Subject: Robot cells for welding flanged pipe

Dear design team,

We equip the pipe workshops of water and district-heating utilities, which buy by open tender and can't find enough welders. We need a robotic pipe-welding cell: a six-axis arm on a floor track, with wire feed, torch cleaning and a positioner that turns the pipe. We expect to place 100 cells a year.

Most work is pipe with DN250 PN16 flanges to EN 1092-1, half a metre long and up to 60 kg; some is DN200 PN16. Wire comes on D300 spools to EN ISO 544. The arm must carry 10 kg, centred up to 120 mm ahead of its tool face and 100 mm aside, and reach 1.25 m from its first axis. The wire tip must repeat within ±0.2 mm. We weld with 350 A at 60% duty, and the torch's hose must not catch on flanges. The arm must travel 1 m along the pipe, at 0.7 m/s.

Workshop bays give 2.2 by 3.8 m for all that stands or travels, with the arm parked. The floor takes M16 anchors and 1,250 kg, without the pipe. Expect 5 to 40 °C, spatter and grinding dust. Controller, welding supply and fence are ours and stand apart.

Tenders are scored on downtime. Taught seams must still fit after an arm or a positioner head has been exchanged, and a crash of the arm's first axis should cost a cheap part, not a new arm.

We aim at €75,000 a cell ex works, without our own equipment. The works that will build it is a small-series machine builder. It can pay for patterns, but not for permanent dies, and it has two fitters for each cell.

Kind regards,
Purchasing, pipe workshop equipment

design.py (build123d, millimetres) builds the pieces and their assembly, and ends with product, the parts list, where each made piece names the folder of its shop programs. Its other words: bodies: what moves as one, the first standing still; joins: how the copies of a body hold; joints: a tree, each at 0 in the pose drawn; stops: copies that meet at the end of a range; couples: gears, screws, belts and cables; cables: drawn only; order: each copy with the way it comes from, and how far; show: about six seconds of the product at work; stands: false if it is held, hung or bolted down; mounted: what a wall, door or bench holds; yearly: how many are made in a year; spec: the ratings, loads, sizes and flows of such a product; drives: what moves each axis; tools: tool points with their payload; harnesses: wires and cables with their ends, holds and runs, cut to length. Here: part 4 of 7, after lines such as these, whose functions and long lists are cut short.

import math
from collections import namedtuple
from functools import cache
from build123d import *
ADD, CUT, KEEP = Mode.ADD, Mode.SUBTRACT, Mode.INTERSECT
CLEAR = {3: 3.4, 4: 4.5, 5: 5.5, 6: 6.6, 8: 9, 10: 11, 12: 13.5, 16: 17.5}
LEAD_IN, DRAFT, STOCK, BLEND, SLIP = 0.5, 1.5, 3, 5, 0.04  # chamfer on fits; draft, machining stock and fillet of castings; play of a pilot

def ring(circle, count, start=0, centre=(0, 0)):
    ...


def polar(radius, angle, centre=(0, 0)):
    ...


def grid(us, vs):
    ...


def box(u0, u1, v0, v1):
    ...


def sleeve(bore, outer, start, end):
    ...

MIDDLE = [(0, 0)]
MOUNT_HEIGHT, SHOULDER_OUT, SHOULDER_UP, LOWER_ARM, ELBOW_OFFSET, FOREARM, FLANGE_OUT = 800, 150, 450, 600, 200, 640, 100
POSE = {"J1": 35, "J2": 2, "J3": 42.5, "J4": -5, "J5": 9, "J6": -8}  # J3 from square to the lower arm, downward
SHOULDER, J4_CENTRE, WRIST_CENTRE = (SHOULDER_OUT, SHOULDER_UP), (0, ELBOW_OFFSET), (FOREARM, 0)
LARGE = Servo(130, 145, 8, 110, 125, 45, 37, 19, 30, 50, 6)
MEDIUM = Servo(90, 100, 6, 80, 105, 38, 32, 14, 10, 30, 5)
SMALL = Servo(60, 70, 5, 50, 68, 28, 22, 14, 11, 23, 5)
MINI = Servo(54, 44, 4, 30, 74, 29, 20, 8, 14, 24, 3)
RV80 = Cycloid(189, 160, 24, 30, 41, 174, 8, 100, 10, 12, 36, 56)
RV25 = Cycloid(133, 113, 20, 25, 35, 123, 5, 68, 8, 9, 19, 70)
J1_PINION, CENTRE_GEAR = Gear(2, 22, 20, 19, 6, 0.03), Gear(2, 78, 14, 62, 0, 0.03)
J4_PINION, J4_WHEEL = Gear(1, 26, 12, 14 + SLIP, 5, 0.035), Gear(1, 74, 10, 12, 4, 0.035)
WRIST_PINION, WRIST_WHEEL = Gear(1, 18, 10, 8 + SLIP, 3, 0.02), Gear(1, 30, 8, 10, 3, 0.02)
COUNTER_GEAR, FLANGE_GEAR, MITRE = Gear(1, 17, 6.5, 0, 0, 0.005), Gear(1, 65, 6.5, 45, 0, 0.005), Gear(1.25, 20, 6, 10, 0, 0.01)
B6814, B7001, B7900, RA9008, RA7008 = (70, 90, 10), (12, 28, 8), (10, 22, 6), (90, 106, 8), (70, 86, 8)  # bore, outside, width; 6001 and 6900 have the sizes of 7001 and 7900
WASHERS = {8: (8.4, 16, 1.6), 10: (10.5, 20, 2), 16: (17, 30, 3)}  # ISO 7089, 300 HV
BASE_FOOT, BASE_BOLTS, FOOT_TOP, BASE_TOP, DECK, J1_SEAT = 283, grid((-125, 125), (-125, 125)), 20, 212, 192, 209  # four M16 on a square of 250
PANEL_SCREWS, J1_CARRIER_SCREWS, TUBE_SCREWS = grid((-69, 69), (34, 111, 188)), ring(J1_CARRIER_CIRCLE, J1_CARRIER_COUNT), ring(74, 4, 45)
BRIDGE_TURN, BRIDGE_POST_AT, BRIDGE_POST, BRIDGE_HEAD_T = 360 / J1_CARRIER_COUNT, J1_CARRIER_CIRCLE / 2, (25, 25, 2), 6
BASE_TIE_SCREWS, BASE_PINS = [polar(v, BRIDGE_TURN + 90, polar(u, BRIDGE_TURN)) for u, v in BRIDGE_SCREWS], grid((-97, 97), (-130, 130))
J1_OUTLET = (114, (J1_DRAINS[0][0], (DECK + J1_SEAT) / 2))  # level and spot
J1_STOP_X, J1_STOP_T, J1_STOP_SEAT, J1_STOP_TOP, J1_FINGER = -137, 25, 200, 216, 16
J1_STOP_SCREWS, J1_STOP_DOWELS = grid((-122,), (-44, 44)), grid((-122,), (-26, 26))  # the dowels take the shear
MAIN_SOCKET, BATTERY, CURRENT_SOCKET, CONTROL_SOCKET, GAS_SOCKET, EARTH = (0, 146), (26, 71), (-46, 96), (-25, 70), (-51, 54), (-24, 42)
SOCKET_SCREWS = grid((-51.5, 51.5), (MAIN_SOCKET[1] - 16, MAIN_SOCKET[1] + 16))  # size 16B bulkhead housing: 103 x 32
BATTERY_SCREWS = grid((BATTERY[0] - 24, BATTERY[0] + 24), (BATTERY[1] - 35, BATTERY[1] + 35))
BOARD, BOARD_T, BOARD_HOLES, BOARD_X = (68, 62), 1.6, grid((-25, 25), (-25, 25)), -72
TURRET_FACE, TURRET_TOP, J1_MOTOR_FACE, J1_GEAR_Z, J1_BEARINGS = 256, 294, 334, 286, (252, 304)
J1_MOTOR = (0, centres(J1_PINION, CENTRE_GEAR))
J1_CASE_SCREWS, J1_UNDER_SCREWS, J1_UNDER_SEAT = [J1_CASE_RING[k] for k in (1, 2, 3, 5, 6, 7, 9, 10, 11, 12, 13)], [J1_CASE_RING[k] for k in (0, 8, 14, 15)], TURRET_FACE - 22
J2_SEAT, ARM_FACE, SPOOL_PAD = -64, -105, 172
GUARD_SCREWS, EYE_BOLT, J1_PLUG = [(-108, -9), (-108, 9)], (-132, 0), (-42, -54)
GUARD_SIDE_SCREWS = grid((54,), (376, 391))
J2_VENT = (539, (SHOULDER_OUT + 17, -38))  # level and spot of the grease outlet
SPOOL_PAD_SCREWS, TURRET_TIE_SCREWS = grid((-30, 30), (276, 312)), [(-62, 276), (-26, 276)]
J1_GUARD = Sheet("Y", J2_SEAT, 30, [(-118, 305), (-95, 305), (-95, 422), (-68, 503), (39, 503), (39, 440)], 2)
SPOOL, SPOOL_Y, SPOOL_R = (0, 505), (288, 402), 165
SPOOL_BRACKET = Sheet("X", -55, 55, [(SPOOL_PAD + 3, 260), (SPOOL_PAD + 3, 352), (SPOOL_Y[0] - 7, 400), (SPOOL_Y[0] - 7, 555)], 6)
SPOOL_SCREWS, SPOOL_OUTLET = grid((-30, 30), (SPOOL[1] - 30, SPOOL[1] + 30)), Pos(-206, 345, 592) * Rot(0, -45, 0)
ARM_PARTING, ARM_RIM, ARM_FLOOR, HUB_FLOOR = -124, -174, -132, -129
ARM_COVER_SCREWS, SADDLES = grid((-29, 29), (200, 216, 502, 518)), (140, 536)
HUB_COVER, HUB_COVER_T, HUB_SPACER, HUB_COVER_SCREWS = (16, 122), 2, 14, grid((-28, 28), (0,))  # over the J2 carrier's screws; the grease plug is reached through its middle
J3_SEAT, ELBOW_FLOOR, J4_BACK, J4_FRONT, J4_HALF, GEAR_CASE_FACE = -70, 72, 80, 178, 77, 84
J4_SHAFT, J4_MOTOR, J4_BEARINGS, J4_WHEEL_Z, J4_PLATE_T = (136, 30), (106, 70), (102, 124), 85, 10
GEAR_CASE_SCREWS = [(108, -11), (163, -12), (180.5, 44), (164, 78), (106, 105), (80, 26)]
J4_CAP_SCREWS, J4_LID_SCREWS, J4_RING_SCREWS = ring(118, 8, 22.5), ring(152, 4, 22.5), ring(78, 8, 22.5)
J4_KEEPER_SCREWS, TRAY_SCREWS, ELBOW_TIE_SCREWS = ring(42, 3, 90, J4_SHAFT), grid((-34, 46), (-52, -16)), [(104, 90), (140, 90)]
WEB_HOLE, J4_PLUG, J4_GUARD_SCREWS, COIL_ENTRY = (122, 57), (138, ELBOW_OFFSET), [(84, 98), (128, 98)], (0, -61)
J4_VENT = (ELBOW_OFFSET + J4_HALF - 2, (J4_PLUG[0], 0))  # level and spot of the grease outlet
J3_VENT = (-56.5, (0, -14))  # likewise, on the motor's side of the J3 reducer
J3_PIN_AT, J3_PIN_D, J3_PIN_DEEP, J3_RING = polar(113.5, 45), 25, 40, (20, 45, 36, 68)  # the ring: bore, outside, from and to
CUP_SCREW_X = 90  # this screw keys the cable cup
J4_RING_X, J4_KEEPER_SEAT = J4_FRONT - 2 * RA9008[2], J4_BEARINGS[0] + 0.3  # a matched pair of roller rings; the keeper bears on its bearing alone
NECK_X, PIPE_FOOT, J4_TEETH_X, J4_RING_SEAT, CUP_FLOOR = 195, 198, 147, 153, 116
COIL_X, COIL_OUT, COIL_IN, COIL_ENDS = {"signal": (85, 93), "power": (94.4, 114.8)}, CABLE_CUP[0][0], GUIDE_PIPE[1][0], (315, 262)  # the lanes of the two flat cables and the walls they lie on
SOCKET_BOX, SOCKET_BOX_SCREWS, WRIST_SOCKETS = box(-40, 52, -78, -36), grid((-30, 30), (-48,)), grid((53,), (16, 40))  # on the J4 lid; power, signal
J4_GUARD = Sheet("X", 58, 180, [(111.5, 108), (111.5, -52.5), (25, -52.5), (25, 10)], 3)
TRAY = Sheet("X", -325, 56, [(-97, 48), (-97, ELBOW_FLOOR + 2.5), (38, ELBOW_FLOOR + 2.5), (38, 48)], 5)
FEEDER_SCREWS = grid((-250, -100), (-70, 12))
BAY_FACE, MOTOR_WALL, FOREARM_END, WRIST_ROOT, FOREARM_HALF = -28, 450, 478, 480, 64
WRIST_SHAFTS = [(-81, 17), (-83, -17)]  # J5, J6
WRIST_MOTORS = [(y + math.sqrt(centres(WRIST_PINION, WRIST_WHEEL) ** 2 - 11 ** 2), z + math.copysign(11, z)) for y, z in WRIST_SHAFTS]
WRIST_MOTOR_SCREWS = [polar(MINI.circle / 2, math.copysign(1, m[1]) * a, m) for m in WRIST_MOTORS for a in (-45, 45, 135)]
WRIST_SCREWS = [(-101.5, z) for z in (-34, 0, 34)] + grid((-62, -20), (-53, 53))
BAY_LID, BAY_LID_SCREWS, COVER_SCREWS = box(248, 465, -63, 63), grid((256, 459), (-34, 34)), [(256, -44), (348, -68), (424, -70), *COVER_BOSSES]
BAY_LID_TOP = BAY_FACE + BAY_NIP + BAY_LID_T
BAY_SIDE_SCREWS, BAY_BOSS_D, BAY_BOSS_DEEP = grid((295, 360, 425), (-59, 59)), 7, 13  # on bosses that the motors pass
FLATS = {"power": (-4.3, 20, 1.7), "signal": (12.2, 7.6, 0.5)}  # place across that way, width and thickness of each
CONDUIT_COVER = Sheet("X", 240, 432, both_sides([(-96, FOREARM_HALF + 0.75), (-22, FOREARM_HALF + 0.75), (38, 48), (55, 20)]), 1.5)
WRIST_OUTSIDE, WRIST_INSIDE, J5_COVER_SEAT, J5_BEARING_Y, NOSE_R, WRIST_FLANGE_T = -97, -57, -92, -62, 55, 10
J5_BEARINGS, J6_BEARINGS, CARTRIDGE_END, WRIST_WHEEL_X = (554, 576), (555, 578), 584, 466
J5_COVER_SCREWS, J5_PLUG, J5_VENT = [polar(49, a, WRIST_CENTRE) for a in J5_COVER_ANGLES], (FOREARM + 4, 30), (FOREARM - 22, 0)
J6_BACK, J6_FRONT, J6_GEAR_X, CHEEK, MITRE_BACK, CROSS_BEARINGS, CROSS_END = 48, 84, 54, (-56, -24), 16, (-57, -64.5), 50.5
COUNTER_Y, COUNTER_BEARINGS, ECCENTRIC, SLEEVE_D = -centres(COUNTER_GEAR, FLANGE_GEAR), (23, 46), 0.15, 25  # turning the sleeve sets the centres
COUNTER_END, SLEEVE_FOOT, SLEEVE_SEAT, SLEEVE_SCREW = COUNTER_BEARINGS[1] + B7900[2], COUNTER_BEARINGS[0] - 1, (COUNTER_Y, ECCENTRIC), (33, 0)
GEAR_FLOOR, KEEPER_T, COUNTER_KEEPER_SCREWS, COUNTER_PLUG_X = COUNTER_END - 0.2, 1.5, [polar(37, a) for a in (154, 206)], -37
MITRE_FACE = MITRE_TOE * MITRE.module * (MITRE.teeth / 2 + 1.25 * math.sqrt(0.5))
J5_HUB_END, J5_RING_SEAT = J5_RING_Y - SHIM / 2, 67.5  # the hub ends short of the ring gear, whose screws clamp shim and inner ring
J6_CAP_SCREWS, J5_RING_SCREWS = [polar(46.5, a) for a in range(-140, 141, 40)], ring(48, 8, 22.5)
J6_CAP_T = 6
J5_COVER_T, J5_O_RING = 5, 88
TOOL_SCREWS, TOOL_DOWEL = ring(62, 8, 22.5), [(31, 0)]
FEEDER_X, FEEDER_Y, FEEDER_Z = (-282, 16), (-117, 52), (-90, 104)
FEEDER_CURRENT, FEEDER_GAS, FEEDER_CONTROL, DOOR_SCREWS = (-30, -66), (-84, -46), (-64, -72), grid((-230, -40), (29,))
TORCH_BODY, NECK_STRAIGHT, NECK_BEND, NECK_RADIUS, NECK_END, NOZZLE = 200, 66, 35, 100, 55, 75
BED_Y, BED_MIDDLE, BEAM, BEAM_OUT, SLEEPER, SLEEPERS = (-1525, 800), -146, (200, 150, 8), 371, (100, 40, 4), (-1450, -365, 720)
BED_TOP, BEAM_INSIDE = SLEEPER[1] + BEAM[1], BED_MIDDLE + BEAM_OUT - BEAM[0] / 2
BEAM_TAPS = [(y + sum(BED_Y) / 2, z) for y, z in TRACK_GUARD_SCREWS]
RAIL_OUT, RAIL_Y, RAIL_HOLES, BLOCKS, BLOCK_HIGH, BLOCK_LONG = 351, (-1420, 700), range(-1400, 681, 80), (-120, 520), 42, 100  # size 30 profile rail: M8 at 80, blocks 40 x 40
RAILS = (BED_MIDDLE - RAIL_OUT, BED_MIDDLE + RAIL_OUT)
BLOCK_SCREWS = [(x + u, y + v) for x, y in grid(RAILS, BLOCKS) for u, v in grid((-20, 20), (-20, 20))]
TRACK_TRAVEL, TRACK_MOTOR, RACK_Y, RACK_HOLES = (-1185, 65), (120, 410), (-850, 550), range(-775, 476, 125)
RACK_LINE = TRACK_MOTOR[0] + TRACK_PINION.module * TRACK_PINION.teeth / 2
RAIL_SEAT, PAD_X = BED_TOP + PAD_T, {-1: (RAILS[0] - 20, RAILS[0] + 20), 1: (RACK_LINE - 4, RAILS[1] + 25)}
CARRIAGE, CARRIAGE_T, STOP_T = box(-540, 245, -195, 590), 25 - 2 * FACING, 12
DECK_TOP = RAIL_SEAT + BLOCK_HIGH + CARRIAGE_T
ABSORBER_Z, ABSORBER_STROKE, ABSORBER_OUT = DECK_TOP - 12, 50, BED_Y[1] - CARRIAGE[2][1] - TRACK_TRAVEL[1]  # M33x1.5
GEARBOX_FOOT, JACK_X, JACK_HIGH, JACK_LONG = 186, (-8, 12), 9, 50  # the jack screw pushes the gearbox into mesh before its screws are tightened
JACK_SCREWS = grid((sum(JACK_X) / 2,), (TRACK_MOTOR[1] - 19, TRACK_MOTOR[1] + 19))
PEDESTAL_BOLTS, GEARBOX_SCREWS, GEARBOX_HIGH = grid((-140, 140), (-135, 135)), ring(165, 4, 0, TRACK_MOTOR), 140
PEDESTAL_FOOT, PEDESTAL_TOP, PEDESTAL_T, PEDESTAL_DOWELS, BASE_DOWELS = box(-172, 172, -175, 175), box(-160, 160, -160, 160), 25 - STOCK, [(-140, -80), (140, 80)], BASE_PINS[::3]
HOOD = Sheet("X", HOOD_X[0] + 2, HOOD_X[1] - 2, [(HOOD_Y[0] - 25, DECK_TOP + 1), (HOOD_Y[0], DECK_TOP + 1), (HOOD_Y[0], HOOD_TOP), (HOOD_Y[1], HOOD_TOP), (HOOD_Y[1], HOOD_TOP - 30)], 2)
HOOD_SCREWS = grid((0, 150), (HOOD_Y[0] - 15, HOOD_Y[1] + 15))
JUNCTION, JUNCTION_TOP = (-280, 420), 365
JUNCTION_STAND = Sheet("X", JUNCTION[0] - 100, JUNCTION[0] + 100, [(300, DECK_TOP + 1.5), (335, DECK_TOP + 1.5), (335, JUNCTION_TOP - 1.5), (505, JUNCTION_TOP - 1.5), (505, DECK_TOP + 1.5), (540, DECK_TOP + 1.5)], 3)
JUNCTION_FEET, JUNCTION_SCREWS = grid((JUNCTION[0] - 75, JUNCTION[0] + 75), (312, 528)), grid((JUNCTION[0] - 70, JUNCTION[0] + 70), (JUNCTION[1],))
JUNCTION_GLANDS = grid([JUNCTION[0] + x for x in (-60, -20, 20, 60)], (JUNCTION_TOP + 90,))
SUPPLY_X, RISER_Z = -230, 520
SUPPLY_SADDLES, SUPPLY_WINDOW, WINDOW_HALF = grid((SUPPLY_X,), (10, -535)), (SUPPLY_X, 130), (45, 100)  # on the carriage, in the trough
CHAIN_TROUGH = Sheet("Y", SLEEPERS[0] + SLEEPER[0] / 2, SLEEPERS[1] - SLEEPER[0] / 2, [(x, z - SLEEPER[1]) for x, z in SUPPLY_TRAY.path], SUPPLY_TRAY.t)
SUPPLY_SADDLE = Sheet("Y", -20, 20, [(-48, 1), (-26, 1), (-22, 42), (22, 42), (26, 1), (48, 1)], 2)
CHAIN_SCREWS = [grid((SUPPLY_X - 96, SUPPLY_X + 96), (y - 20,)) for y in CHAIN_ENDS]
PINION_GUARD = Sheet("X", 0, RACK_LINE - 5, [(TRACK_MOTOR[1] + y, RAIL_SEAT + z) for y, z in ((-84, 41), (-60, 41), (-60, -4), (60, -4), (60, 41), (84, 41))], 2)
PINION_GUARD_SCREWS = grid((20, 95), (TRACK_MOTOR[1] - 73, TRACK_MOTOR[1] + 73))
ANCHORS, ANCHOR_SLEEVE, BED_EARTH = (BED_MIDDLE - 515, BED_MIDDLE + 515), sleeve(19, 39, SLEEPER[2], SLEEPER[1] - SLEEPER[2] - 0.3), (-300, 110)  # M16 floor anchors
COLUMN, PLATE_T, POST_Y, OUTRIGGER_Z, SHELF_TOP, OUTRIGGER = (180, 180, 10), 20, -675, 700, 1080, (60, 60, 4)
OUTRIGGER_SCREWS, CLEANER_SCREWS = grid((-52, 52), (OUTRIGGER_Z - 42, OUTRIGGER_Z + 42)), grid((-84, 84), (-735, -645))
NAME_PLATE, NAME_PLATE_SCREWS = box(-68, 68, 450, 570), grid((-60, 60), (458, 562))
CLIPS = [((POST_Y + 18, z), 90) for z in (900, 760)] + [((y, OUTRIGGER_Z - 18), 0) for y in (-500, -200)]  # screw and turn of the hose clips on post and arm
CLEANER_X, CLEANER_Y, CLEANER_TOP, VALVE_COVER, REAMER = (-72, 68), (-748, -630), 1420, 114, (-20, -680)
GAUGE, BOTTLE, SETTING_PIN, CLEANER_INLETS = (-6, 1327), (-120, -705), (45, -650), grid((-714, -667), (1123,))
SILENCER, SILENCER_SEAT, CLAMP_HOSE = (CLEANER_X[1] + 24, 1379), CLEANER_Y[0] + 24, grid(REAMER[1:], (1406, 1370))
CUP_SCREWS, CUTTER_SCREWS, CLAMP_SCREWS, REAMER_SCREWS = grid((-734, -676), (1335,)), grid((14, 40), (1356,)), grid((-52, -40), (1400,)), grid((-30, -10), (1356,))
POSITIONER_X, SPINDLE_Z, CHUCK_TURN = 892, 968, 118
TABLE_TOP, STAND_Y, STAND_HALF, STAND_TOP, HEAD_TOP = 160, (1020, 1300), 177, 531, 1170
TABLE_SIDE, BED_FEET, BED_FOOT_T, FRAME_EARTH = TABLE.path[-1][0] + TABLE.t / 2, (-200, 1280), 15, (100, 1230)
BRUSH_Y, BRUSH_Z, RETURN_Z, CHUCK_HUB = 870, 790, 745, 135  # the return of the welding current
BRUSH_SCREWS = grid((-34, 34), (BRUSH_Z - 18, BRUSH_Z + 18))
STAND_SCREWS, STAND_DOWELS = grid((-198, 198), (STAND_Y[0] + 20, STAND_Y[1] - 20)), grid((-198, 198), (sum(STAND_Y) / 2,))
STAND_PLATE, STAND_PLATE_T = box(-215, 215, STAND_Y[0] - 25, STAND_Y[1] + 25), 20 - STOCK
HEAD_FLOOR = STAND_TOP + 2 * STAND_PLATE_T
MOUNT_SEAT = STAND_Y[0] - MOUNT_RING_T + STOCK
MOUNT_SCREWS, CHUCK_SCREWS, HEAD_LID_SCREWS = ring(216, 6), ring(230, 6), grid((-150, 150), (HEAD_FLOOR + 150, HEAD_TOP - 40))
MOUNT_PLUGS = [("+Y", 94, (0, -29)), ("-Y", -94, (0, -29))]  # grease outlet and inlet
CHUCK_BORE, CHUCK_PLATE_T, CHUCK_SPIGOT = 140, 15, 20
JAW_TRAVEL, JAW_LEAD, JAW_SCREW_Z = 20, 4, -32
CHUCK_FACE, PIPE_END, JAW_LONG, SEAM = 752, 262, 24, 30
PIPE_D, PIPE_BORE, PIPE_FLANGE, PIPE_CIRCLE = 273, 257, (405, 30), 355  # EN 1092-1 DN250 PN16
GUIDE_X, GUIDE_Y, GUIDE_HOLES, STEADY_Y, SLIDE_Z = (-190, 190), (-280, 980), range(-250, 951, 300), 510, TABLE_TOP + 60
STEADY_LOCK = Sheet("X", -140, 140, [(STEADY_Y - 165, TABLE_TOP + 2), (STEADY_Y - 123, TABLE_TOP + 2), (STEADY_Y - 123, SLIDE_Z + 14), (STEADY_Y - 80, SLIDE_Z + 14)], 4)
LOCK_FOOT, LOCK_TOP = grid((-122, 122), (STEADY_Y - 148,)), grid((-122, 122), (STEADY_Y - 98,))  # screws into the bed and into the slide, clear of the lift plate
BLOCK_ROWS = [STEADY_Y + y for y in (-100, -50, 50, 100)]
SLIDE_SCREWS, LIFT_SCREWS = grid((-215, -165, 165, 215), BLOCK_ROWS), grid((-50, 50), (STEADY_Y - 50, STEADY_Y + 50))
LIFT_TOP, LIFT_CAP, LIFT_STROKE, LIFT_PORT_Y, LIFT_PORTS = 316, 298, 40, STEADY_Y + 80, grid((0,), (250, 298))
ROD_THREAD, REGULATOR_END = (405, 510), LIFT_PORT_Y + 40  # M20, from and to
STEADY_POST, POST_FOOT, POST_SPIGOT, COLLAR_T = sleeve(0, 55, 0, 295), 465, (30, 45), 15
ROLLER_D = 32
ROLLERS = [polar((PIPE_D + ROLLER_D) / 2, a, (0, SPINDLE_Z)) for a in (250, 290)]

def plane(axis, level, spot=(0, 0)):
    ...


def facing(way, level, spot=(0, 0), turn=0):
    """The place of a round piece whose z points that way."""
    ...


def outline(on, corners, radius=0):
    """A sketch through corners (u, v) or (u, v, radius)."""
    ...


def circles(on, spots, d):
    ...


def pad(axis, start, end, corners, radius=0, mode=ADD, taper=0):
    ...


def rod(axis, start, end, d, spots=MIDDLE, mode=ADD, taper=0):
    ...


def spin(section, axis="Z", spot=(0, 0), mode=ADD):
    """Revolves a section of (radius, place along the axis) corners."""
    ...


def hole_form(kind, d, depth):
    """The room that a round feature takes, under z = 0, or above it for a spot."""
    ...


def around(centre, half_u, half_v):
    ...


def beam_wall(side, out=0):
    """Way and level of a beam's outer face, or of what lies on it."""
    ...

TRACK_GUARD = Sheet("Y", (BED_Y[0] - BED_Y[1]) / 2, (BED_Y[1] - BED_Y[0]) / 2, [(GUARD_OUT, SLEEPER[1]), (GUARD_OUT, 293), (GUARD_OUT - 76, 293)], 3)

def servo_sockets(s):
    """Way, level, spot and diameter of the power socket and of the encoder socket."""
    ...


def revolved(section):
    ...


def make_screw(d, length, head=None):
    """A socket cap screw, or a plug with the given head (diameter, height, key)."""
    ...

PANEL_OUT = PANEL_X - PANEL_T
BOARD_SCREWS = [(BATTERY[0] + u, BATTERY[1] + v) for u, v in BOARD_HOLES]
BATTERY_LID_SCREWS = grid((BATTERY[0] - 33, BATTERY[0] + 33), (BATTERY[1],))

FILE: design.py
def make_spool_case():
    y0, y1 = SPOOL_Y
    ribs = [corner for r in range(60, 150, 25) for corner in ((r, y0), (r + 3, y0 - 3), (r + 11, y0 - 3), (r + 14, y0))]
    with BuildPart() as case:
        spin([(0, y0 - 4), (52, y0 - 4), (55, y0)] + ribs + [(SPOOL_R, y0, 12), (SPOOL_R, 341), (SPOOL_R + 4, 341), (SPOOL_R + 4, 349), (SPOOL_R, 349), (SPOOL_R, y1, 12), (0, y1)], "Y", SPOOL)
        pad("Y", y0 + 14, y1 - 14, [(-100, 606), (-184, 614), (-228, 570), (-212, 554), (-250, 508), (-120, 396)], 3)
        pad("Y", y0 + 18, y1 - 18, [(-216, 552), (-192, 532), (-225, 492), (-249, 512)], mode=CUT)  # the snout's open mouth, and its catch
        pad("Y", 337, 353, [(-254, 507), (-250, 512), (-222, 488), (-226, 483)], 1)
        spin(sleeve(50, 2 * SPOOL_R - 14, y0 + 10, y1 - 4), "Y", SPOOL, CUT)
        rod("Y", y0 - 4, y0 + 8, 8, SPOOL_SCREWS, CUT)
        add(SPOOL_OUTLET * hole_form("bore", 12, 90), mode=CUT)
    return case.part


def make_wire_spool():
    return revolved(sleeve(51, 300, SPOOL_Y[0] + 10, SPOOL_Y[1] - 4))  # D300 to EN ISO 544


def make_torch_adapter():
    with BuildPart() as adapter:
        spin([(20, -3), (25 - SLIP / 2, -3), (25 - SLIP / 2, 0), (39, 0), (39, 18), (20, 18)])
        rod("Z", 0, 18, CLEAR[4], TOOL_SCREWS, CUT)
        rod("Z", 9, 18, 7.5, TOOL_SCREWS, CUT)
        rod("Z", 0, 6, 4.04, TOOL_DOWEL, CUT)
    return adapter.part


def make_torch_body():
    return revolved([(17.5, 4), (20, 4), (20, 18), (33, 18), (33, 116), (31, 117), (31, 120), (36, 121), (36, 160, 4), (24, 178), (17, 180), (17, 194), (11, TORCH_BODY), (2, TORCH_BODY), (2, 60), (17.5, 60)])


NECK_TIP = Pos(NECK_RADIUS, 0, TORCH_BODY + NECK_STRAIGHT) * Rot(0, NECK_BEND, 0) * Pos(-NECK_RADIUS, 0, NECK_END)


def make_torch_neck():
    centre = (NECK_RADIUS, TORCH_BODY + NECK_STRAIGHT)
    bend = [polar(NECK_RADIUS, 180 - k * NECK_BEND / 2, centre) for k in range(3)]
    with BuildPart() as neck:
        with BuildLine(Plane.XZ):
            Line((0, TORCH_BODY), bend[0])
            ThreePointArc(*bend)
            Line(bend[-1], polar(NECK_END, 90 - NECK_BEND, bend[-1]))
        with BuildSketch(plane("Z", TORCH_BODY)):
            Circle(8.5)
            Circle(2, mode=CUT)
        sweep()
    return neck.part


def make_nozzle():
    return revolved([(5, 0), (11, 0), (11, NOZZLE - 20), (9, NOZZLE), (8, NOZZLE), (9.5, NOZZLE - 20), (9.5, 20), (5, 20)])


def make_contact_tip():
    return revolved([(0, 0), (5, 0), (5, 45), (4, 45), (3, NOZZLE - 2), (0.6, NOZZLE - 2), (0.6, NOZZLE + 10), (0, NOZZLE + 10)])

def make_cleaner_case():
    (x0, x1), (y0, y1) = CLEANER_X, CLEANER_Y
    with BuildPart() as case:
        pad("Z", SHELF_TOP, CLEANER_TOP, box(x0, x1, y0, y1), 3)
        pad("Z", SHELF_TOP, SHELF_TOP + 10, box(-94, 94, y0, y1), 3)
        pad("X", x0 + 8, x1 - 10, [(y0, 1175), (-830, 1175), (-830, 1366), (y0, 1398)])
        pad("Z", 1175, 1386, box(x1 - 1, VALVE_COVER, y0 + 7, y1 - 15), 3)
        pad("Z", 1035, 1345, box(-40, x1, y1, -540), 3)
        pad("Y", y0 + 2, y1 - 30, [(x0, 1103), (-169, 1103), (-169, 1304), (-92, 1304), (-92, 1301), (-166, 1301), (-166, 1135), (x0, 1135)])
        pad("Z", 1170, 1400, box(x0 + 10, x1 - 12, -828, y0), mode=CUT)
        pad("Z", SHELF_TOP + 4, CLEANER_TOP - 3, box(x0 + 2, x1 - 2, y0 + 2, y1 - 6), mode=CUT)
        pad("Z", 1038, 1345, box(-38, x1 - 2, y1 + 2, -542), mode=CUT)
        rod("Y", y0 - 2, y0 + 1, 8, grid((x0 + 7, x1 - 7), (CLEANER_TOP - 10, SHELF_TOP + 22)))  # screws of the front cover
        rod("X", VALVE_COVER - 1, VALVE_COVER + 2, 7, grid((y0 + 17, y1 - 25), (1190,)))  # screws, slot, silencer notch and hose port of the side cover
        pad("X", VALVE_COVER - 6, VALVE_COVER, around(((y0 + y1) / 2, 1187), 14, 3), 2, CUT)
        pad("Y", y0, SILENCER_SEAT, box(x1 + 16, x1 + 32, 1345, 1400), 7, CUT)
        rod("Y", SILENCER_SEAT, SILENCER_SEAT + 7, 5, [SILENCER], CUT)
        rod("X", VALVE_COVER - 12, VALVE_COVER, 6 - SLIP, CLAMP_HOSE[1:], CUT)
        pad("X", x1 - 1, x1 + 1, box(y1 - 1, y1 + 1, 1030, 1350), mode=CUT)  # seam and drawer of the wire bin
        pad("Z", 1033, 1090, box(-42, x1 + 2, y1 + 3, -538), 3)
        pad("X", x1 - 4, x1 + 2, around((y1 + 24, 1074), 9, 7), 4, CUT)
        pad("X", x1 - 1, x1, box(y0 + 3, y1, 1157, 1159), mode=CUT)  # seam over the inlets' panel
        rod("Z", CLEANER_TOP - 4, CLEANER_TOP, 34, [REAMER], CUT)
        rod("Y", -831, -827, 30, [GAUGE], CUT)
        pad("Z", CLEANER_TOP - 10, CLEANER_TOP, around(SETTING_PIN, 8, 8))
        rod("Z", CLEANER_TOP - 10, CLEANER_TOP, 8, [SETTING_PIN], CUT)
        rod("X", x1 - 10, x1, 20, CLEANER_INLETS)
        rod("X", x1 - 10, x1, 12, CLEANER_INLETS, CUT)
        spin(sleeve(12, 22, 1291, 1301), "Z", BOTTLE)
        rod("X", x0, x0 + 8, 10, CUP_SCREWS)
        rod("X", x0, x0 + 8, 5, CUP_SCREWS, CUT)
        rod("Y", y1 - 6, y1, 5, CUTTER_SCREWS, CUT)
        rod("Y", y1 - 6, y1, CLEAR[5], CLAMP_SCREWS + REAMER_SCREWS, CUT)
        rod("Z", SHELF_TOP, SHELF_TOP + 10, 8, CLEANER_SCREWS, CUT)
    return case.part


def make_regulator():
    with BuildPart() as regulator:
        pad("Z", 1305, 1352, box(-26, 14, -828, CLEANER_Y[0]), 3)
        spin([(0, 1220), (15, 1220, 8), (17, 1305), (14, 1352), (14, 1372), (17, 1372), (16, 1408, 3), (0, 1408)], "Z", (-4, -798))
        rod("Y", -833, -828, 29, [GAUGE])
        rod("Y", -833, -818, 22, [GAUGE], CUT)
        rod("Y", -818, -808, 10, [GAUGE], CUT)
    return regulator.part


def make_silencer():
    x, z = SILENCER
    with BuildPart() as silencer:
        pad("Y", SILENCER_SEAT - 13, SILENCER_SEAT, around(SILENCER, 5, 5))
        rod("Y", SILENCER_SEAT, SILENCER_SEAT + 5, 5, [SILENCER])
        spin([(0, z - 27), (4.5, z - 27, 2), (6, z - 9), (4, z - 9), (4, z), (0, z)], "Z", (x, SILENCER_SEAT - 8))
    return silencer.part


def make_clamp_hose():
    """From the nozzle clamp's union round to a push-in port of the valves."""
    (y, high), (y, low) = CLAMP_HOSE
    with BuildPart() as hose:
        revolve(circles(plane("X", VALVE_COVER), CLAMP_HOSE[:1], 6), Axis((VALVE_COVER, y, (high + low) / 2), (0, 1, 0)), 180)
        rod("X", CLEANER_X[1], VALVE_COVER, 6, CLAMP_HOSE[:1])
        rod("X", VALVE_COVER - 12, VALVE_COVER, 6, CLAMP_HOSE[1:])
        pad("X", CLEANER_X[1], CLEANER_X[1] + 14, ring(14, 6, 0, CLAMP_HOSE[0]))
    return hose.part


def make_gauge_dial():
    with BuildPart() as dial:
        spin([(0, -8), (5, -8), (5, 0), (11, 0), (11, 13), (0, 13)])
        with BuildSketch(plane("Z", 13)):
            with PolarLocations(8.5, 10, -45, 300):
                Rectangle(2.5, 0.6)
            Rectangle(11, 0.8, rotation=60)
        extrude(amount=-0.4, mode=CUT)
    return dial.part


def make_fluid_bottle():
    with BuildPart() as bottle:
        loft([outline(plane("Z", z), around(BOTTLE, half, half), r) for z, half, r in ((1135, 38, 12), (1142, 43, 14), (1246, 43, 14), (1258, 36, 18), (1268, 21, 19))], ruled=True)
        spin([(0, 1266), (22, 1266), (22, 1290, 3), (6, 1290), (6, 1300), (0, 1300)], "Z", BOTTLE)
    return bottle.part


def make_spray_cup():
    with BuildPart() as cup:
        pad("Z", 1315, 1372, box(-102, CLEANER_X[0], -722, -690))
        spin([(0, 1304), (23, 1304), (23, 1378), (25, 1378), (25, 1397, 2), (12, 1397), (12, 1394), (17, 1392), (17, 1312), (0, 1312)], "Z", BOTTLE)
        pad("X", CLEANER_X[0] - 4, CLEANER_X[0], box(-740, -670, 1327, 1343))
        rod("X", CLEANER_X[0] - 4, CLEANER_X[0], CLEAR[5], CUP_SCREWS, CUT)
    return cup.part


def make_wire_cutter():
    with BuildPart() as cutter:
        pad("X", 8, 68, around((-549, 1386), 20, 20), 4)
        pad("Y", CLEANER_Y[1], -566, box(-20, 50, 1372, 1400), 2)
        rod("X", 62, 68, 7, around((-549, 1386), 14, 14), CUT)
        pad("Y", CLEANER_Y[1], CLEANER_Y[1] + 4, box(4, 50, 1349, 1373))
        rod("Y", CLEANER_Y[1], CLEANER_Y[1] + 4, CLEAR[5], CUTTER_SCREWS, CUT)
    return cutter.part


def make_nozzle_clamp():
    """Air cylinder, ram and V-block on one bracket."""
    x, y = REAMER
    with BuildPart() as clamp:
        pad("Z", 1376, 1412, [(x - 42, y - 20), (x - 8, y - 20), (x - 8, y - 8), (x - 16, y), (x - 8, y + 8), (x - 8, y + 20), (x - 34, y + 20), (x - 34, y + 36),
                              (x + 38, y + 36), (x + 38, y - 20), (x + 46, y - 20), (x + 46, y + 44), (x - 42, y + 44)])
        spin([(0, x + 16), (10, x + 16), (10, x + 30), (4, x + 30), (4, x + 44), (15, x + 44), (15, x + 84), (0, x + 84)], "X", (y, 1394))
        rod("Y", y + 36, y + 44, 5, CLAMP_SCREWS, CUT)
    return clamp.part


def make_reamer_drive():
    """Reamer, bearing block, air motor, yoke and two lift cylinders."""
    x, y = REAMER
    with BuildPart() as drive:
        spin([(0, 1120), (22, 1120), (22, 1240), (12, 1240), (12, 1262), (5, 1262), (5, 1342), (0, 1342)], "Z", REAMER)
        pad("Z", 1340, 1368, [polar(7.5 - 2.5 * (k % 2), 22.5 * k, REAMER) for k in range(16)])
        pad("Z", 1296, 1326, box(x - 18, x + 18, y - 16, y + 44))
        pad("Z", 1250, 1260, around(REAMER, 46, 15), 3)
        rod("Z", SHELF_TOP + 4, 1220, 22, grid((x - 36, x + 36), (y,)))
        rod("Z", 1219, 1251, 8, grid((x - 36, x + 36), (y,)))
        pad("Y", y + 36, y + 44, box(x - 18, x + 18, 1320, 1364))
        rod("Y", y + 36, y + 44, 5, REAMER_SCREWS, CUT)
    return drive.part


def make_flat_clip(foot, top):
    """A double bridge over the flat cables, lying on a round wall."""
    first, last = COIL_X["signal"][0] - 1, COIL_X["power"][1] + 0.8
    gaps = {kind: foot + math.copysign(thick, top - foot) for kind, (side, wide, thick) in FLATS.items()}
    lanes = [corner for kind, (a, b) in COIL_X.items() for corner in ((foot, a), (gaps[kind], a), (gaps[kind], b), (foot, b))]
    with BuildPart() as clip:
        revolve(outline(Plane.XZ.rotated((0, 0, -300 / foot)), [(top, first), (foot, first), *lanes, (foot, last), (top, last)]), Axis.Z, 600 / foot)
    return clip.part


def make_hose_clip():
    with BuildPart() as clip:
        pad("Z", 0, 2, box(-6, 6, -6, 18))
        rod("X", -6, 6, 18, [(18, 9.5)])
        rod("X", -6, 6, 15, [(18, 9.5)], CUT)
        rod("Z", 0, 2, CLEAR[4], mode=CUT)
    return clip.part


def make_junction_box():
    with BuildPart() as case:
        pad("Z", 0, 140, around(JUNCTION, 92, 80), 8)
        pad("Z", 128, 150, around(JUNCTION, 95, 83), 10)
        pad("Z", 12, 146, around(JUNCTION, 88, 76), 4, CUT)
        rod("Z", 0, 10, 6, JUNCTION_SCREWS, CUT)
        for x, z in JUNCTION_GLANDS:
            pad("Y", JUNCTION[1] - 98, JUNCTION[1] - 79, ring(26, 6, 0, (x, z - JUNCTION_TOP)))
            rod("Y", JUNCTION[1] - 98, JUNCTION[1] - 70, 4, [(x, z - JUNCTION_TOP)], CUT)
    return case.part


# ================================================================ bought pieces of the positioner, and the work
CHUCK_BACK = MOUNT_SEAT - RV80.motor - RV80.front - CHUCK_PLATE_T


def make_chuck():
    back, way = CHUCK_FACE - CHUCK_BACK, PIPE_FLANGE[0] / 2 + 20 + JAW_TRAVEL
    with BuildPart() as room:
        pad("X", 90, 260, box(-17.05, 17.05, -8.05, 1))
        pad("X", 90, way, box(-23.05, 23.05, -21.05, -7.95))
        pad("X", 90, way, box(-10, 10, JAW_SCREW_Z, -20))
        rod("X", -260, -240, 30, [(0, -56)])  # a key socket in the rim, opposite each jaw
        spin([(0, 80), (10.03, 80), (10.03, 243.95), (13.05, 243.95), (13.05, 248.05), (10.03, 248.05), (10.03, 260), (0, 260)], "X", (0, JAW_SCREW_Z))
    with BuildPart() as chuck:
        spin([(CHUCK_BORE / 2, back), (CHUCK_HUB, back), (CHUCK_HUB, -92), (252, -92), (252, -4), (248, 0), (CHUCK_BORE / 2, 0)])
        with PolarLocations(0, 3):
            add(room.part, mode=CUT)
        rod("Z", back, back + 20, 10, CHUCK_SCREWS, CUT)
        rod("Z", -13, 0, 20, ring(448, 3, 60), CUT)  # the sunk screws of its body
        add([Pos(*spot, -13) * make_screw(12, 10) for spot in ring(448, 3, 60)])
    return chuck.part


def make_chuck_jaw():
    tip = PIPE_FLANGE[0] / 2
    with BuildPart() as jaw:
        pad("Y", -17, 17, [(tip - 50, -8), (250, -8), (250, 12), (226, 12), (226, JAW_LONG), (tip, JAW_LONG), (tip, -1), (tip - 50, -1)])
        pad("X", tip - 50, tip + 20, box(-23, 23, -21, -8))
        rod("Z", 4, JAW_LONG, 14, [(tip + 12, 0), (238, 0)], CUT)
    return jaw.part


def make_jaw_screw():
    with BuildPart() as screw:
        spin([(0, 81), (10, 81), (10, 244), (13, 244), (13, 248), (10, 248), (10, 256), (0, 256)])
        pad("Z", 256, 276, around((0, 0), 7, 7), 1)
    return screw.part


def make_brush_holder():
    """Insulated foot, copper arm, terminal and sprung brush box."""
    wall = STAND_Y[0]
    with BuildPart() as holder:
        pad("Y", wall - 8, wall, around((0, BRUSH_Z), 44, 28), 5)
        pad("Y", BRUSH_Y, wall - 4, around((0, BRUSH_Z), 15, 10), 2)
        pad("Z", BRUSH_Z - 10, SPINDLE_Z - CHUCK_HUB - 3, around((0, BRUSH_Y), 21, 24), 3)
        pad("Z", RETURN_Z - 12, BRUSH_Z, around((0, BRUSH_Y + 40), 14, 6), 2)
        pad("Z", BRUSH_Z + 14, SPINDLE_Z, around((0, BRUSH_Y), 16.05, 20.05), mode=CUT)
        rod("Y", wall - 8, wall, CLEAR[6], BRUSH_SCREWS, CUT)
    return holder.part


def make_earth_brush():
    with BuildPart() as brush:
        pad("Z", BRUSH_Z + 14, SPINDLE_Z - CHUCK_HUB + 5, around((0, BRUSH_Y), 16, 20))
        rod("Y", BRUSH_Y - 21, BRUSH_Y + 21, 2 * CHUCK_HUB, [(0, SPINDLE_Z)], CUT)
    return brush.part


def make_pipe():
    (D, t), length, r = PIPE_FLANGE, CHUCK_FACE - PIPE_END, PIPE_D / 2
    with BuildPart() as pipe:
        spin([(PIPE_BORE / 2, 0), (D / 2, 0), (D / 2, t), (r + 7, t), (r, t + 7), (r, length - t - 7), (r + 7, length - t), (D / 2, length - t), (D / 2, length - 3), (160, length - 3), (159, length), (PIPE_BORE / 2, length)])
        rod("Y", r - 4, r + 50, 26, [(0, 160)])
        rod("Z", 0, length, 26, ring(PIPE_CIRCLE, 12, 15), CUT)
    return pipe.part


def make_round_rail():
    with BuildPart() as rail:
        pad("Y", *GUIDE_Y, [(-30, 0), (30, 0), (30, 7), (9, 7), (5, 26), (-5, 26), (-9, 7), (-30, 7)])
        rod("Y", *GUIDE_Y, 30, [(0, 37)])
        rod("Z", 0, 7, CLEAR[6], grid((-22, 22), GUIDE_HOLES), CUT)
    return rail.part


def make_open_block():
    with BuildPart() as block:
        pad("Y", STEADY_Y - 125, STEADY_Y + 125, box(-35, 35, 28, SLIDE_Z - TABLE_TOP), 2)
        rod("Y", *GUIDE_Y, 30, [(0, 37)], CUT)
        rod("Z", 44, 60, 8, grid((-25, 25), BLOCK_ROWS), CUT)
    return block.part


def lift_rod_section(gap):
    """Two flats keep the rod from turning."""
    with BuildSketch(plane("Z", LIFT_CAP, (0, STEADY_Y))) as section:
        Circle(18 + gap)
        Rectangle(40, 2 * (15 + gap), mode=KEEP)
    return section.sketch


def make_lift_cylinder():
    foot, middle = SLIDE_Z + 12, (0, STEADY_Y)
    with BuildPart() as cylinder:
        pad("Z", foot, LIFT_TOP, around(middle, 64, 64), 12)
        rod("Z", foot, LIFT_TOP, 6, [(x, STEADY_Y + y) for x, y in grid((-36, 36), (-62, 62)) + grid((-62, 62), (-36, 36))], CUT)  # sensor grooves
        rod("Y", STEADY_Y, LIFT_PORT_Y, 14, LIFT_PORTS)
        rod("Z", LIFT_TOP - 16, LIFT_TOP, 8, LIFT_SCREWS, CUT)
        spin([(0, LIFT_TOP), (48, LIFT_TOP), (48, 340), (26, 340), (26, 346), (0, 346)], "Z", middle)
        add([Pos(*spot, 340) * make_screw(6, 5) for spot in ring(76, 4, 45, middle)])
        rod("Z", LIFT_CAP - 12 - LIFT_STROKE, LIFT_CAP, 100, [middle], CUT)
        extrude(lift_rod_section(SLIP), 60, mode=CUT)
        rod("Z", foot, foot + 16, 8, LIFT_SCREWS, CUT)
        rod("Y", LIFT_PORT_Y - 10, LIFT_PORT_Y, 10, LIFT_PORTS[:1], CUT)
    return cylinder.part


def make_lift_rod():
    with BuildPart() as piston:
        rod("Z", LIFT_CAP - 12, LIFT_CAP, 100 - 2 * SLIP, [(0, STEADY_Y)])
        extrude(lift_rod_section(0), ROD_THREAD[0] - LIFT_CAP)
        rod("Z", *ROD_THREAD, 20, [(0, STEADY_Y)])
    return piston.part


def make_lift_regulator():
    """Sits on the cylinder's lower port; its knob locks."""
    port = LIFT_PORTS[0]
    with BuildPart() as regulator:
        pad("Y", LIFT_PORT_Y, REGULATOR_END - 8, around(port, 15, 15), 3)
        spin([(0, LIFT_PORT_Y - 8), (5, LIFT_PORT_Y - 8), (5, LIFT_PORT_Y), (7, LIFT_PORT_Y), (7, REGULATOR_END), (0, REGULATOR_END)], "Y", port)
        spin([(0, -62), (11, -62, 2), (11, -44), (8, -44), (14, -30), (14, 0), (0, 0)], "X", (LIFT_PORT_Y + 16, port[1]))
    return regulator.part


def make_follower_stud():
    with BuildPart() as stud:
        spin([(0, -15), (6, -15), (6, 0), (11, 0), (11, 2), (8, 2), (8, 13), (11, 13), (11, 15), (0, 15)])
        pad("Z", 9, 15, ring(6.9, 6), mode=CUT)
    return stud.part


def make_follower_roller():
    return revolved([(11.05, 0.6), (ROLLER_D / 2, 0.6, 1), (ROLLER_D / 2, 14.6, 1), (11.05, 14.6), (11.05, 12.95), (8.03, 12.95), (8.03, 2.05), (11.05, 2.05)])


# ================================================================ places
WORLD = Location()
BASE = Pos(0, 0, MOUNT_HEIGHT)
BRIDGE = BASE * Rot(0, 0, BRIDGE_TURN)
TURRET = BASE * Rot(0, 0, POSE["J1"])
ARM = TURRET * Pos(SHOULDER_OUT, 0, SHOULDER_UP) * Rot(0, POSE["J2"], 0)
ELBOW = ARM * Pos(0, 0, LOWER_ARM) * Rot(0, POSE["J3"], 0)
FEEDER = ELBOW * Pos(0, 0, ELBOW_OFFSET)
FORE = FEEDER * Rot(POSE["J4"], 0, 0)
WRIST = FORE * Pos(FOREARM, 0, 0) * Rot(0, POSE["J5"], 0)
FLANGE = WRIST * facing("+X", 0, turn=POSE["J6"])
TORCH = FLANGE * Pos(0, 0, FLANGE_OUT)
TABLE_AT = Pos(POSITIONER_X, 0, 0)
FEET = [TABLE_AT * Pos(0, y, 0) * Rot(0, 0, a) for a, y in grid((180, 0), BED_FEET)]
HEAD_SEAT = TABLE_AT * facing("-Y", MOUNT_SEAT - RV80.motor, (0, SPINDLE_Z))
HEAD_OUT = HEAD_SEAT * Rot(0, 0, CHUCK_TURN)
CHUCK = TABLE_AT * facing("-Y", CHUCK_FACE, (0, SPINDLE_Z), CHUCK_TURN)
J2_CASE, J3_CASE, J3_STOP = TURRET * facing("-Y", J2_SEAT, SHOULDER), ELBOW * facing("-Y", J3_SEAT), ELBOW * facing("-Y", J3_SEAT, J3_PIN_AT)
GEARBOX = facing("+Z", DECK_TOP, TRACK_MOTOR)
SUPPLY_CLAMPS = [facing("-Z", DECK_TOP - CARRIAGE_T, SUPPLY_SADDLES[0]), facing("+Z", CHAIN_TROUGH.t, SUPPLY_SADDLES[1]), facing("-X", -COLUMN[0] / 2, (0, RISER_Z))]
ABSORBERS = [facing(way, y, (BED_MIDDLE + x, ABSORBER_Z)) for x in (-BEAM_OUT, BEAM_OUT) for way, y in zip(("+Y", "-Y"), BED_Y)]
JACK = facing("-X", JACK_X[0], (TRACK_MOTOR[1], DECK_TOP + JACK_HIGH))
JAWS = [CHUCK * Rot(0, 0, a) for a in (0, 120, 240)]
JAW_SCREWS = [jaw * facing("+X", 0, (0, JAW_SCREW_Z)) for jaw in JAWS]
FOLLOWERS = [TABLE_AT * facing("-Y", STEADY_Y - 7.5, spot) for spot in ROLLERS]
POST = TABLE_AT * Pos(0, STEADY_Y, POST_FOOT)


def meshed(wheel_at, pinion_at, pinion):
    """The turns of a wheel and of its pinion that put a tooth of the one into a gap of the other."""
    angle = math.degrees(math.atan2(pinion_at[1] - wheel_at[1], pinion_at[0] - wheel_at[0]))
    return angle, angle + 180 + 180 / pinion.teeth


J1_TURNS, J4_TURNS = meshed((0, 0), J1_MOTOR, J1_PINION), meshed(J4_SHAFT, J4_MOTOR, J4_PINION)
WRIST_TURNS = [meshed(a, b, WRIST_PINION) for a, b in zip(WRIST_SHAFTS, WRIST_MOTORS)]
COUNTER_TURN = -POSE["J6"] * FLANGE_GEAR.teeth / COUNTER_GEAR.teeth
J4_LINE = ELBOW * facing("+Z", 0, J4_SHAFT, J4_TURNS[0])
WRIST_LINES = [FORE * facing("+X", 0, spot, turns[0]) for spot, turns in zip(WRIST_SHAFTS, WRIST_TURNS)]
COUNTER_LINE, CROSS_LINE = WRIST * facing("+X", 0, (COUNTER_Y, 0), COUNTER_TURN), WRIST * facing("-Y", 0, turn=180 / MITRE.teeth - COUNTER_TURN)

Motor = namedtuple("Motor", "size servo body place turn")  # turn: of the rotor's key against the sockets
MOTORS = {
    "J1": Motor("Large", LARGE, "turret", TURRET * facing("-Z", J1_MOTOR_FACE, J1_MOTOR, 180), -J1_TURNS[1] - 180),
    "J2": Motor("Large", LARGE, "turret", J2_CASE * Pos(0, 0, -RV80.motor) * Rot(0, 0, -90), 0),
    "track": Motor("Large", LARGE, "carriage", facing("-Z", DECK_TOP + GEARBOX_HIGH, TRACK_MOTOR, 90), 0),
    "positioner": Motor("Large", LARGE, "floor", HEAD_SEAT * Pos(0, 0, -RV80.motor) * Rot(0, 0, -90), 0),
    "J3": Motor("Medium", MEDIUM, "elbow", J3_CASE * Pos(0, 0, -RV25.motor) * Rot(0, 0, -90), 0),
    "J4": Motor("Small", SMALL, "elbow", ELBOW * facing("+Z", GEAR_CASE_FACE - J4_PLATE_T, J4_MOTOR, 180), J4_TURNS[1] - 180),
    "J5": Motor("Wrist", MINI, "forearm", FORE * facing("+X", MOTOR_WALL, WRIST_MOTORS[0]), WRIST_TURNS[0][1]),
    "J6": Motor("Wrist", MINI, "forearm", FORE * facing("+X", MOTOR_WALL, WRIST_MOTORS[1]), WRIST_TURNS[1][1]),
}


def motors(size):
    return [axis for axis, motor in MOTORS.items() if motor.size == size]


def shaft(axis, level=0):
    return MOTORS[axis].place * Pos(0, 0, level) * Rot(0, 0, MOTORS[axis].turn)


def up(place, level):
    return place * Pos(0, 0, level)


LARGE_PAIRS, SMALL_PAIRS = [(J4_LINE, J4_BEARINGS), (WRIST_LINES[0], J5_BEARINGS)], [(WRIST_LINES[1], J6_BEARINGS), (COUNTER_LINE, COUNTER_BEARINGS)]
LARGE_BEARINGS = [up(line, level) for line, pair in LARGE_PAIRS for level in pair]
SMALL_BEARINGS = [up(line, level) for line, pair in SMALL_PAIRS for level in pair] + [up(CROSS_LINE, -y) for y in CROSS_BEARINGS]
WHEELS = [up(J4_LINE, J4_WHEEL_Z)] + [up(line, WRIST_WHEEL_X) for line in WRIST_LINES]
J4_ROLLERS = [FORE * facing("+X", x) for x in (J4_RING_X, J4_RING_X + RA9008[2])]
WRIST_ROLLERS = [WRIST * facing("-Y", J5_BEARING_Y), WRIST * facing("-X", J6_FRONT)]
MITRES = [COUNTER_LINE, up(CROSS_LINE, -COUNTER_Y)]
J4_PLUGS = [MOTORS["J4"].place * facing(way, level, spot, 50) for way, level, spot, d in servo_sockets(SMALL)]

# Socket cap screws. level: the face under the head; way: where the head points.
Screws = namedtuple("Screws", "d length body frame way level spots")
SCREWS = {
    "rails": Screws(8, 30, "floor", WORLD, "+Z", RAIL_SEAT + 16, grid(RAILS, RAIL_HOLES)),
    "rack": Screws(6, 40, "floor", WORLD, "+Z", RAIL_SEAT + 24, grid((RACK_LINE + 13,), RACK_HOLES)),
    **{f"{name} guard": Screws(6, 10, "floor", WORLD, *beam_wall(side, TRACK_GUARD.t), BEAM_TAPS) for name, side in (("left", -1), ("right", 1))},
    "blocks": Screws(8, 35, "carriage", WORLD, "+Z", DECK_TOP, BLOCK_SCREWS),
    **{f"{name} saddle": Screws(6, 10, "carriage", place, "+Z", SUPPLY_SADDLE.t, grid((-38, 38), (0,))) for name, place in zip(("carriage", "column"), SUPPLY_CLAMPS[::2])},
    "chain": Screws(6, 12, "carriage", WORLD, "-Z", DECK_TOP - CARRIAGE_T - 3, CHAIN_SCREWS[0]),
    "jack block": Screws(8, 35, "carriage", WORLD, "+Z", DECK_TOP + 20, JACK_SCREWS),
    "name plate": Screws(3, 8, "carriage", WORLD, "+X", COLUMN[0] / 2 + 1, NAME_PLATE_SCREWS),
    "pinion guard": Screws(6, 10, "carriage", WORLD, "-Z", DECK_TOP - CARRIAGE_T - PINION_GUARD.t, PINION_GUARD_SCREWS),
    "bed earth": Screws(6, 10, "floor", WORLD, "-X", BEAM_INSIDE, [BED_EARTH]),
    "gearbox": Screws(10, 30, "carriage", WORLD, "+Z", DECK_TOP + 14, GEARBOX_SCREWS),
    "hood": Screws(6, 12, "carriage", WORLD, "+Z", DECK_TOP + HOOD.t, HOOD_SCREWS),
    "junction box": Screws(6, 12, "carriage", WORLD, "-Z", JUNCTION_TOP - JUNCTION_STAND.t, JUNCTION_SCREWS),
    "junction stand": Screws(6, 12, "carriage", WORLD, "+Z", DECK_TOP + JUNCTION_STAND.t, JUNCTION_FEET),
    "pedestal": Screws(16, 45, "carriage", WORLD, "+Z", DECK_TOP + PEDESTAL_T + WASHERS[16][2], PEDESTAL_BOLTS),
    "outrigger": Screws(10, 25, "carriage", WORLD, "-Y", -COLUMN[1] / 2 - 12, OUTRIGGER_SCREWS),
    "cleaner": Screws(8, 16, "carriage", WORLD, "-Z", SHELF_TOP - 8, CLEANER_SCREWS),
    "clips": Screws(4, 8, "carriage", WORLD, "+X", OUTRIGGER[0] / 2 + 2, [spot for spot, turn in CLIPS]),
    "spray cup": Screws(5, 10, "carriage", WORLD, "-X", CLEANER_X[0] - 4, CUP_SCREWS),
    "cutter": Screws(5, 10, "carriage", WORLD, "+Y", CLEANER_Y[1] + 4, CUTTER_SCREWS),
    "cleaner works": Screws(5, 12, "carriage", WORLD, "+Y", CLEANER_Y[1], CLAMP_SCREWS + REAMER_SCREWS),
    "base": Screws(16, 45, "carriage", BASE, "+Z", FOOT_TOP + WASHERS[16][2], BASE_BOLTS),
    "cable tube": Screws(5, 12, "carriage", BASE, "+Z", J1_SEAT + 4, TUBE_SCREWS),
    "base bridge": Screws(6, 16, "carriage", BASE, "-Z", DECK - BRIDGE_HEAD_T, BASE_TIE_SCREWS),
    "J1 carrier": Screws(10, 30, "carriage", BASE, "-Z", DECK + 2, J1_CARRIER_SCREWS),

    "J1 stop": Screws(10, 35, "carriage", BASE, "+Z", J1_STOP_TOP, J1_STOP_SCREWS),
    "panel": Screws(6, 12, "carriage", BASE, "-X", PANEL_OUT, PANEL_SCREWS),
    "earth": Screws(6, 10, "carriage", BASE, "-X", PANEL_OUT, [EARTH]),
    "main socket": Screws(4, 8, "carriage", BASE, "-X", PANEL_OUT - 4, SOCKET_SCREWS),
    "battery box": Screws(4, 8, "carriage", BASE, "-X", PANEL_OUT - 4, BATTERY_SCREWS),
    "battery lid": Screws(3, 8, "carriage", BASE, "-X", PANEL_OUT - 10, BATTERY_LID_SCREWS),
    "board": Screws(3, 8, "carriage", BASE, "+X", BOARD_X + BOARD_T, BOARD_SCREWS),
    "J1 case": Screws(8, 55, "turret", TURRET, "+Z", TURRET_TOP, J1_CASE_SCREWS),
    "J1 under": Screws(8, 40, "turret", TURRET, "-Z", J1_UNDER_SEAT, J1_UNDER_SCREWS),
    "J1 guard": Screws(6, 10, "turret", TURRET, "+Z", 306, GUARD_SCREWS),
    "J1 guard side": Screws(6, 10, "turret", TURRET, "-Y", J2_SEAT - J1_GUARD.t, GUARD_SIDE_SCREWS),
    "turret bridge": Screws(6, 10, "turret", TURRET, "-Y", -120, TURRET_TIE_SCREWS),
    "spool bracket": Screws(8, 20, "turret", TURRET, "+Y", SPOOL_PAD + SPOOL_BRACKET.t, SPOOL_PAD_SCREWS),
    "spool": Screws(8, 16, "turret", TURRET, "-Y", SPOOL_Y[0] - 10, SPOOL_SCREWS),
    "J2 case": Screws(8, 40, "turret", J2_CASE, "+Z", RV80.flange, ring(RV80.circle, 16)),
    "J2 carrier": Screws(10, 45, "lower arm", ARM, "-Y", HUB_FLOOR - WASHERS[10][2], ring(RV80.out_circle, RV80.out_count)),
    "J3 carrier": Screws(8, 40, "lower arm", ARM, "-Y", HUB_FLOOR - WASHERS[8][2], ring(RV25.out_circle, RV25.out_count, 0, (0, LOWER_ARM))),
    "arm cover": Screws(6, 12, "lower arm", ARM, "-Y", ARM_RIM - 2, ARM_COVER_SCREWS),
    "hub cover": Screws(6, 25, "lower arm", ARM, "-Y", HUB_FLOOR - HUB_SPACER - HUB_COVER_T, HUB_COVER_SCREWS),
    "saddles": Screws(6, 16, "lower arm", ARM, "-Y", ARM_RIM - 4, grid((-29, 29), SADDLES)),
    "J3 case": Screws(5, 30, "elbow", J3_CASE, "+Z", RV25.flange, ring(RV25.circle, 16)),
    "elbow bridge": Screws(6, 10, "elbow", ELBOW, "-Y", J3_SEAT - 2, ELBOW_TIE_SCREWS),
    "J3 buffer": Screws(8, 16, "elbow", J3_STOP, "+Z", J3_RING[3] + 3, MIDDLE),
    "cup": Screws(4, 8, "elbow", FEEDER, "-Y", 2.5 - J4_HALF, [(CUP_SCREW_X, 0)]),
    "socket box": Screws(4, 20, "elbow", FEEDER, "-X", J4_BACK - 20, SOCKET_BOX_SCREWS),
    "J4 cap": Screws(4, 12, "elbow", FEEDER, "+X", J4_FRONT + 5, J4_CAP_SCREWS),
    "J4 keeper": Screws(4, 8, "elbow", ELBOW, "-Z", J4_BEARINGS[0] - 2, J4_KEEPER_SCREWS),
    "J4 plate": Screws(4, 20, "elbow", ELBOW, "-Z", GEAR_CASE_FACE - J4_PLATE_T, GEAR_CASE_SCREWS),
    "J4 lid": Screws(4, 10, "elbow", FEEDER, "-X", J4_BACK - 3, J4_LID_SCREWS),
    "J4 guard": Screws(5, 12, "elbow", ELBOW, "+Y", 110 + J4_GUARD.t, J4_GUARD_SCREWS),
    "tray": Screws(8, 16, "elbow", ELBOW, "+Z", ELBOW_FLOOR + TRAY.t, TRAY_SCREWS),
    "feeder": Screws(8, 16, "elbow", ELBOW, "-Z", ELBOW_FLOOR, FEEDER_SCREWS),
    "feeder door": Screws(4, 10, "elbow", FEEDER, "+Y", FEEDER_Y[1], DOOR_SCREWS),
    "J4 ring": Screws(5, 55, "forearm", FORE, "-X", J4_RING_SEAT, J4_RING_SCREWS),
    "wrist motors": Screws(4, 16, "forearm", FORE, "+X", MOTOR_WALL + 9, WRIST_MOTOR_SCREWS),
    "wrist arm": Screws(4, 20, "forearm", FORE, "+X", WRIST_ROOT + WRIST_FLANGE_T, WRIST_SCREWS),
    "bay lid": Screws(4, 12, "forearm", FORE, "+Y", BAY_LID_TOP, BAY_LID_SCREWS),
    "bay sides": Screws(3, 12, "forearm", FORE, "+Y", BAY_LID_TOP, BAY_SIDE_SCREWS),
    "cover top": Screws(5, 8, "forearm", FORE, "+Z", FOREARM_HALF + CONDUIT_COVER.t, COVER_SCREWS),
    "cover bottom": Screws(5, 8, "forearm", FORE, "-Z", -FOREARM_HALF - CONDUIT_COVER.t, COVER_SCREWS),
    "J5 cover": Screws(3, 10, "forearm", FORE, "-Y", J5_COVER_SEAT - J5_COVER_T, J5_COVER_SCREWS),
    "J5 vent": Screws(4, 8, "forearm", FORE, "-Y", J5_COVER_SEAT - J5_COVER_T, [J5_VENT]),
    "J5 ring": Screws(3, 8, "wrist", WRIST, "-Y", -J5_RING_SEAT, J5_RING_SCREWS),
    "counter keeper": Screws(3, 8, "wrist", WRIST, "+X", COUNTER_END + KEEPER_T, COUNTER_KEEPER_SCREWS),
    "mitre": Screws(4, 10, "countershaft", COUNTER_LINE, "-Z", MITRE_FACE - 1, MIDDLE),
    "cross mitre": Screws(4, 10, "cross shaft", CROSS_LINE, "-Z", MITRE_FACE - 1 - COUNTER_Y, MIDDLE),
    "J6 cap": Screws(3, 12, "wrist", WRIST, "+X", J6_FRONT + J6_CAP_T, J6_CAP_SCREWS),
    "torch": Screws(4, 16, "flange", TORCH, "+Z", 9, TOOL_SCREWS),
    "J1 gear": Screws(6, 20, "J1 rotor", shaft("J1"), "+Z", LARGE.reach + 2, MIDDLE),
    "J2 gear": Screws(6, 50, "J2 rotor", J2_CASE, "+Z", RV80.front - 9, MIDDLE),
    "J3 gear": Screws(6, 80, "J3 rotor", J3_CASE, "+Z", RV25.front - 9, MIDDLE),
    "positioner gear": Screws(6, 50, "positioner rotor", HEAD_SEAT, "+Z", RV80.front - 9, MIDDLE),
    **{f"{axis} motor": Screws(m.servo.screw, {8: 25, 6: 20, 5: 16}[m.servo.screw], m.body, m.place, "-Z", -1.5 * m.servo.screw, ring(m.servo.circle, 4, 45))
       for axis, m in MOTORS.items() if m.servo is not MINI},
    "stand": Screws(12, 40, "floor", TABLE_AT, "+Z", TABLE_TOP + STAND_PLATE_T, STAND_SCREWS),
    "headstock": Screws(12, 35, "floor", TABLE_AT, "+Z", HEAD_FLOOR, STAND_SCREWS),
    "head lid": Screws(6, 10, "floor", TABLE_AT, "+Y", STAND_Y[1] + 2, HEAD_LID_SCREWS),
    "mount": Screws(10, 30, "floor", HEAD_SEAT, "+Z", -42, MOUNT_SCREWS),
    "head case": Screws(8, 40, "floor", HEAD_SEAT, "+Z", RV80.flange, ring(RV80.circle, 16)),
    "head carrier": Screws(10, 35, "chuck", HEAD_OUT, "+Z", RV80.front + CHUCK_SPIGOT, ring(RV80.out_circle, RV80.out_count)),
    "chuck": Screws(10, 30, "chuck", HEAD_OUT, "-Z", RV80.front, CHUCK_SCREWS),
    "guides": Screws(6, 16, "floor", TABLE_AT, "+Z", TABLE_TOP + 7, grid((-212, 212), GUIDE_HOLES)),
    "slide": Screws(8, 25, "floor", TABLE_AT, "+Z", SLIDE_Z + 12, SLIDE_SCREWS),
    "lift plate": Screws(8, 25, "floor", TABLE_AT, "+Z", LIFT_TOP + 12, LIFT_SCREWS),
    "lock foot": Screws(8, 16, "floor", TABLE_AT, "+Z", TABLE_TOP + STEADY_LOCK.t, LOCK_FOOT),
    "lock top": Screws(8, 16, "floor", TABLE_AT, "+Z", SLIDE_Z + 12 + STEADY_LOCK.t, LOCK_TOP),
    "brush": Screws(6, 16, "floor", TABLE_AT, "-Y", STAND_Y[0] - 8, BRUSH_SCREWS),
    "frame earth": Screws(6, 10, "floor", TABLE_AT, "+Z", TABLE_TOP + STAND_PLATE_T, [FRAME_EARTH]),
    "lift": Screws(8, 25, "floor", TABLE_AT, "-Z", SLIDE_Z, LIFT_SCREWS),
}
PLUGS = [("turret", TURRET * facing("+Z", 320, J1_PLUG)), ("lower arm", ARM * facing("-Y", HUB_FLOOR)), ("lower arm", ARM * facing("-Y", HUB_FLOOR, (0, LOWER_ARM))),
         ("elbow", ELBOW * facing("+Y", J4_HALF - 2, J4_PLUG)), ("forearm", FORE * facing("-Y", J5_COVER_SEAT - J5_COVER_T, J5_PLUG)),
         ("turret", TURRET * facing("+Z", *J2_VENT)), ("elbow", ELBOW * facing("+Z", *J4_VENT)), ("wrist", WRIST * facing("-X", COUNTER_PLUG_X, (COUNTER_Y, 0))),
         ("carriage", BASE * facing("+Y", *J1_OUTLET)), ("elbow", ELBOW * facing("-Z", *J3_VENT)), *[("floor", HEAD_SEAT * facing(*plug)) for plug in MOUNT_PLUGS]]
WASHED = ["pedestal", "base", "J2 carrier", "J3 carrier"]  # screws on washers
BULKHEADS = {"Current": (20, CURRENT_SOCKET), "Control": (17, CONTROL_SOCKET), "Gas": (10, GAS_SOCKET)}
DOWELLED = [(BASE, J1_STOP_SEAT, J1_STOP_DOWELS), (WORLD, DECK_TOP, PEDESTAL_DOWELS), (TABLE_AT, TABLE_TOP, STAND_DOWELS), (TABLE_AT, HEAD_FLOOR - STAND_PLATE_T, STAND_DOWELS)]  # frame, joint face, spots
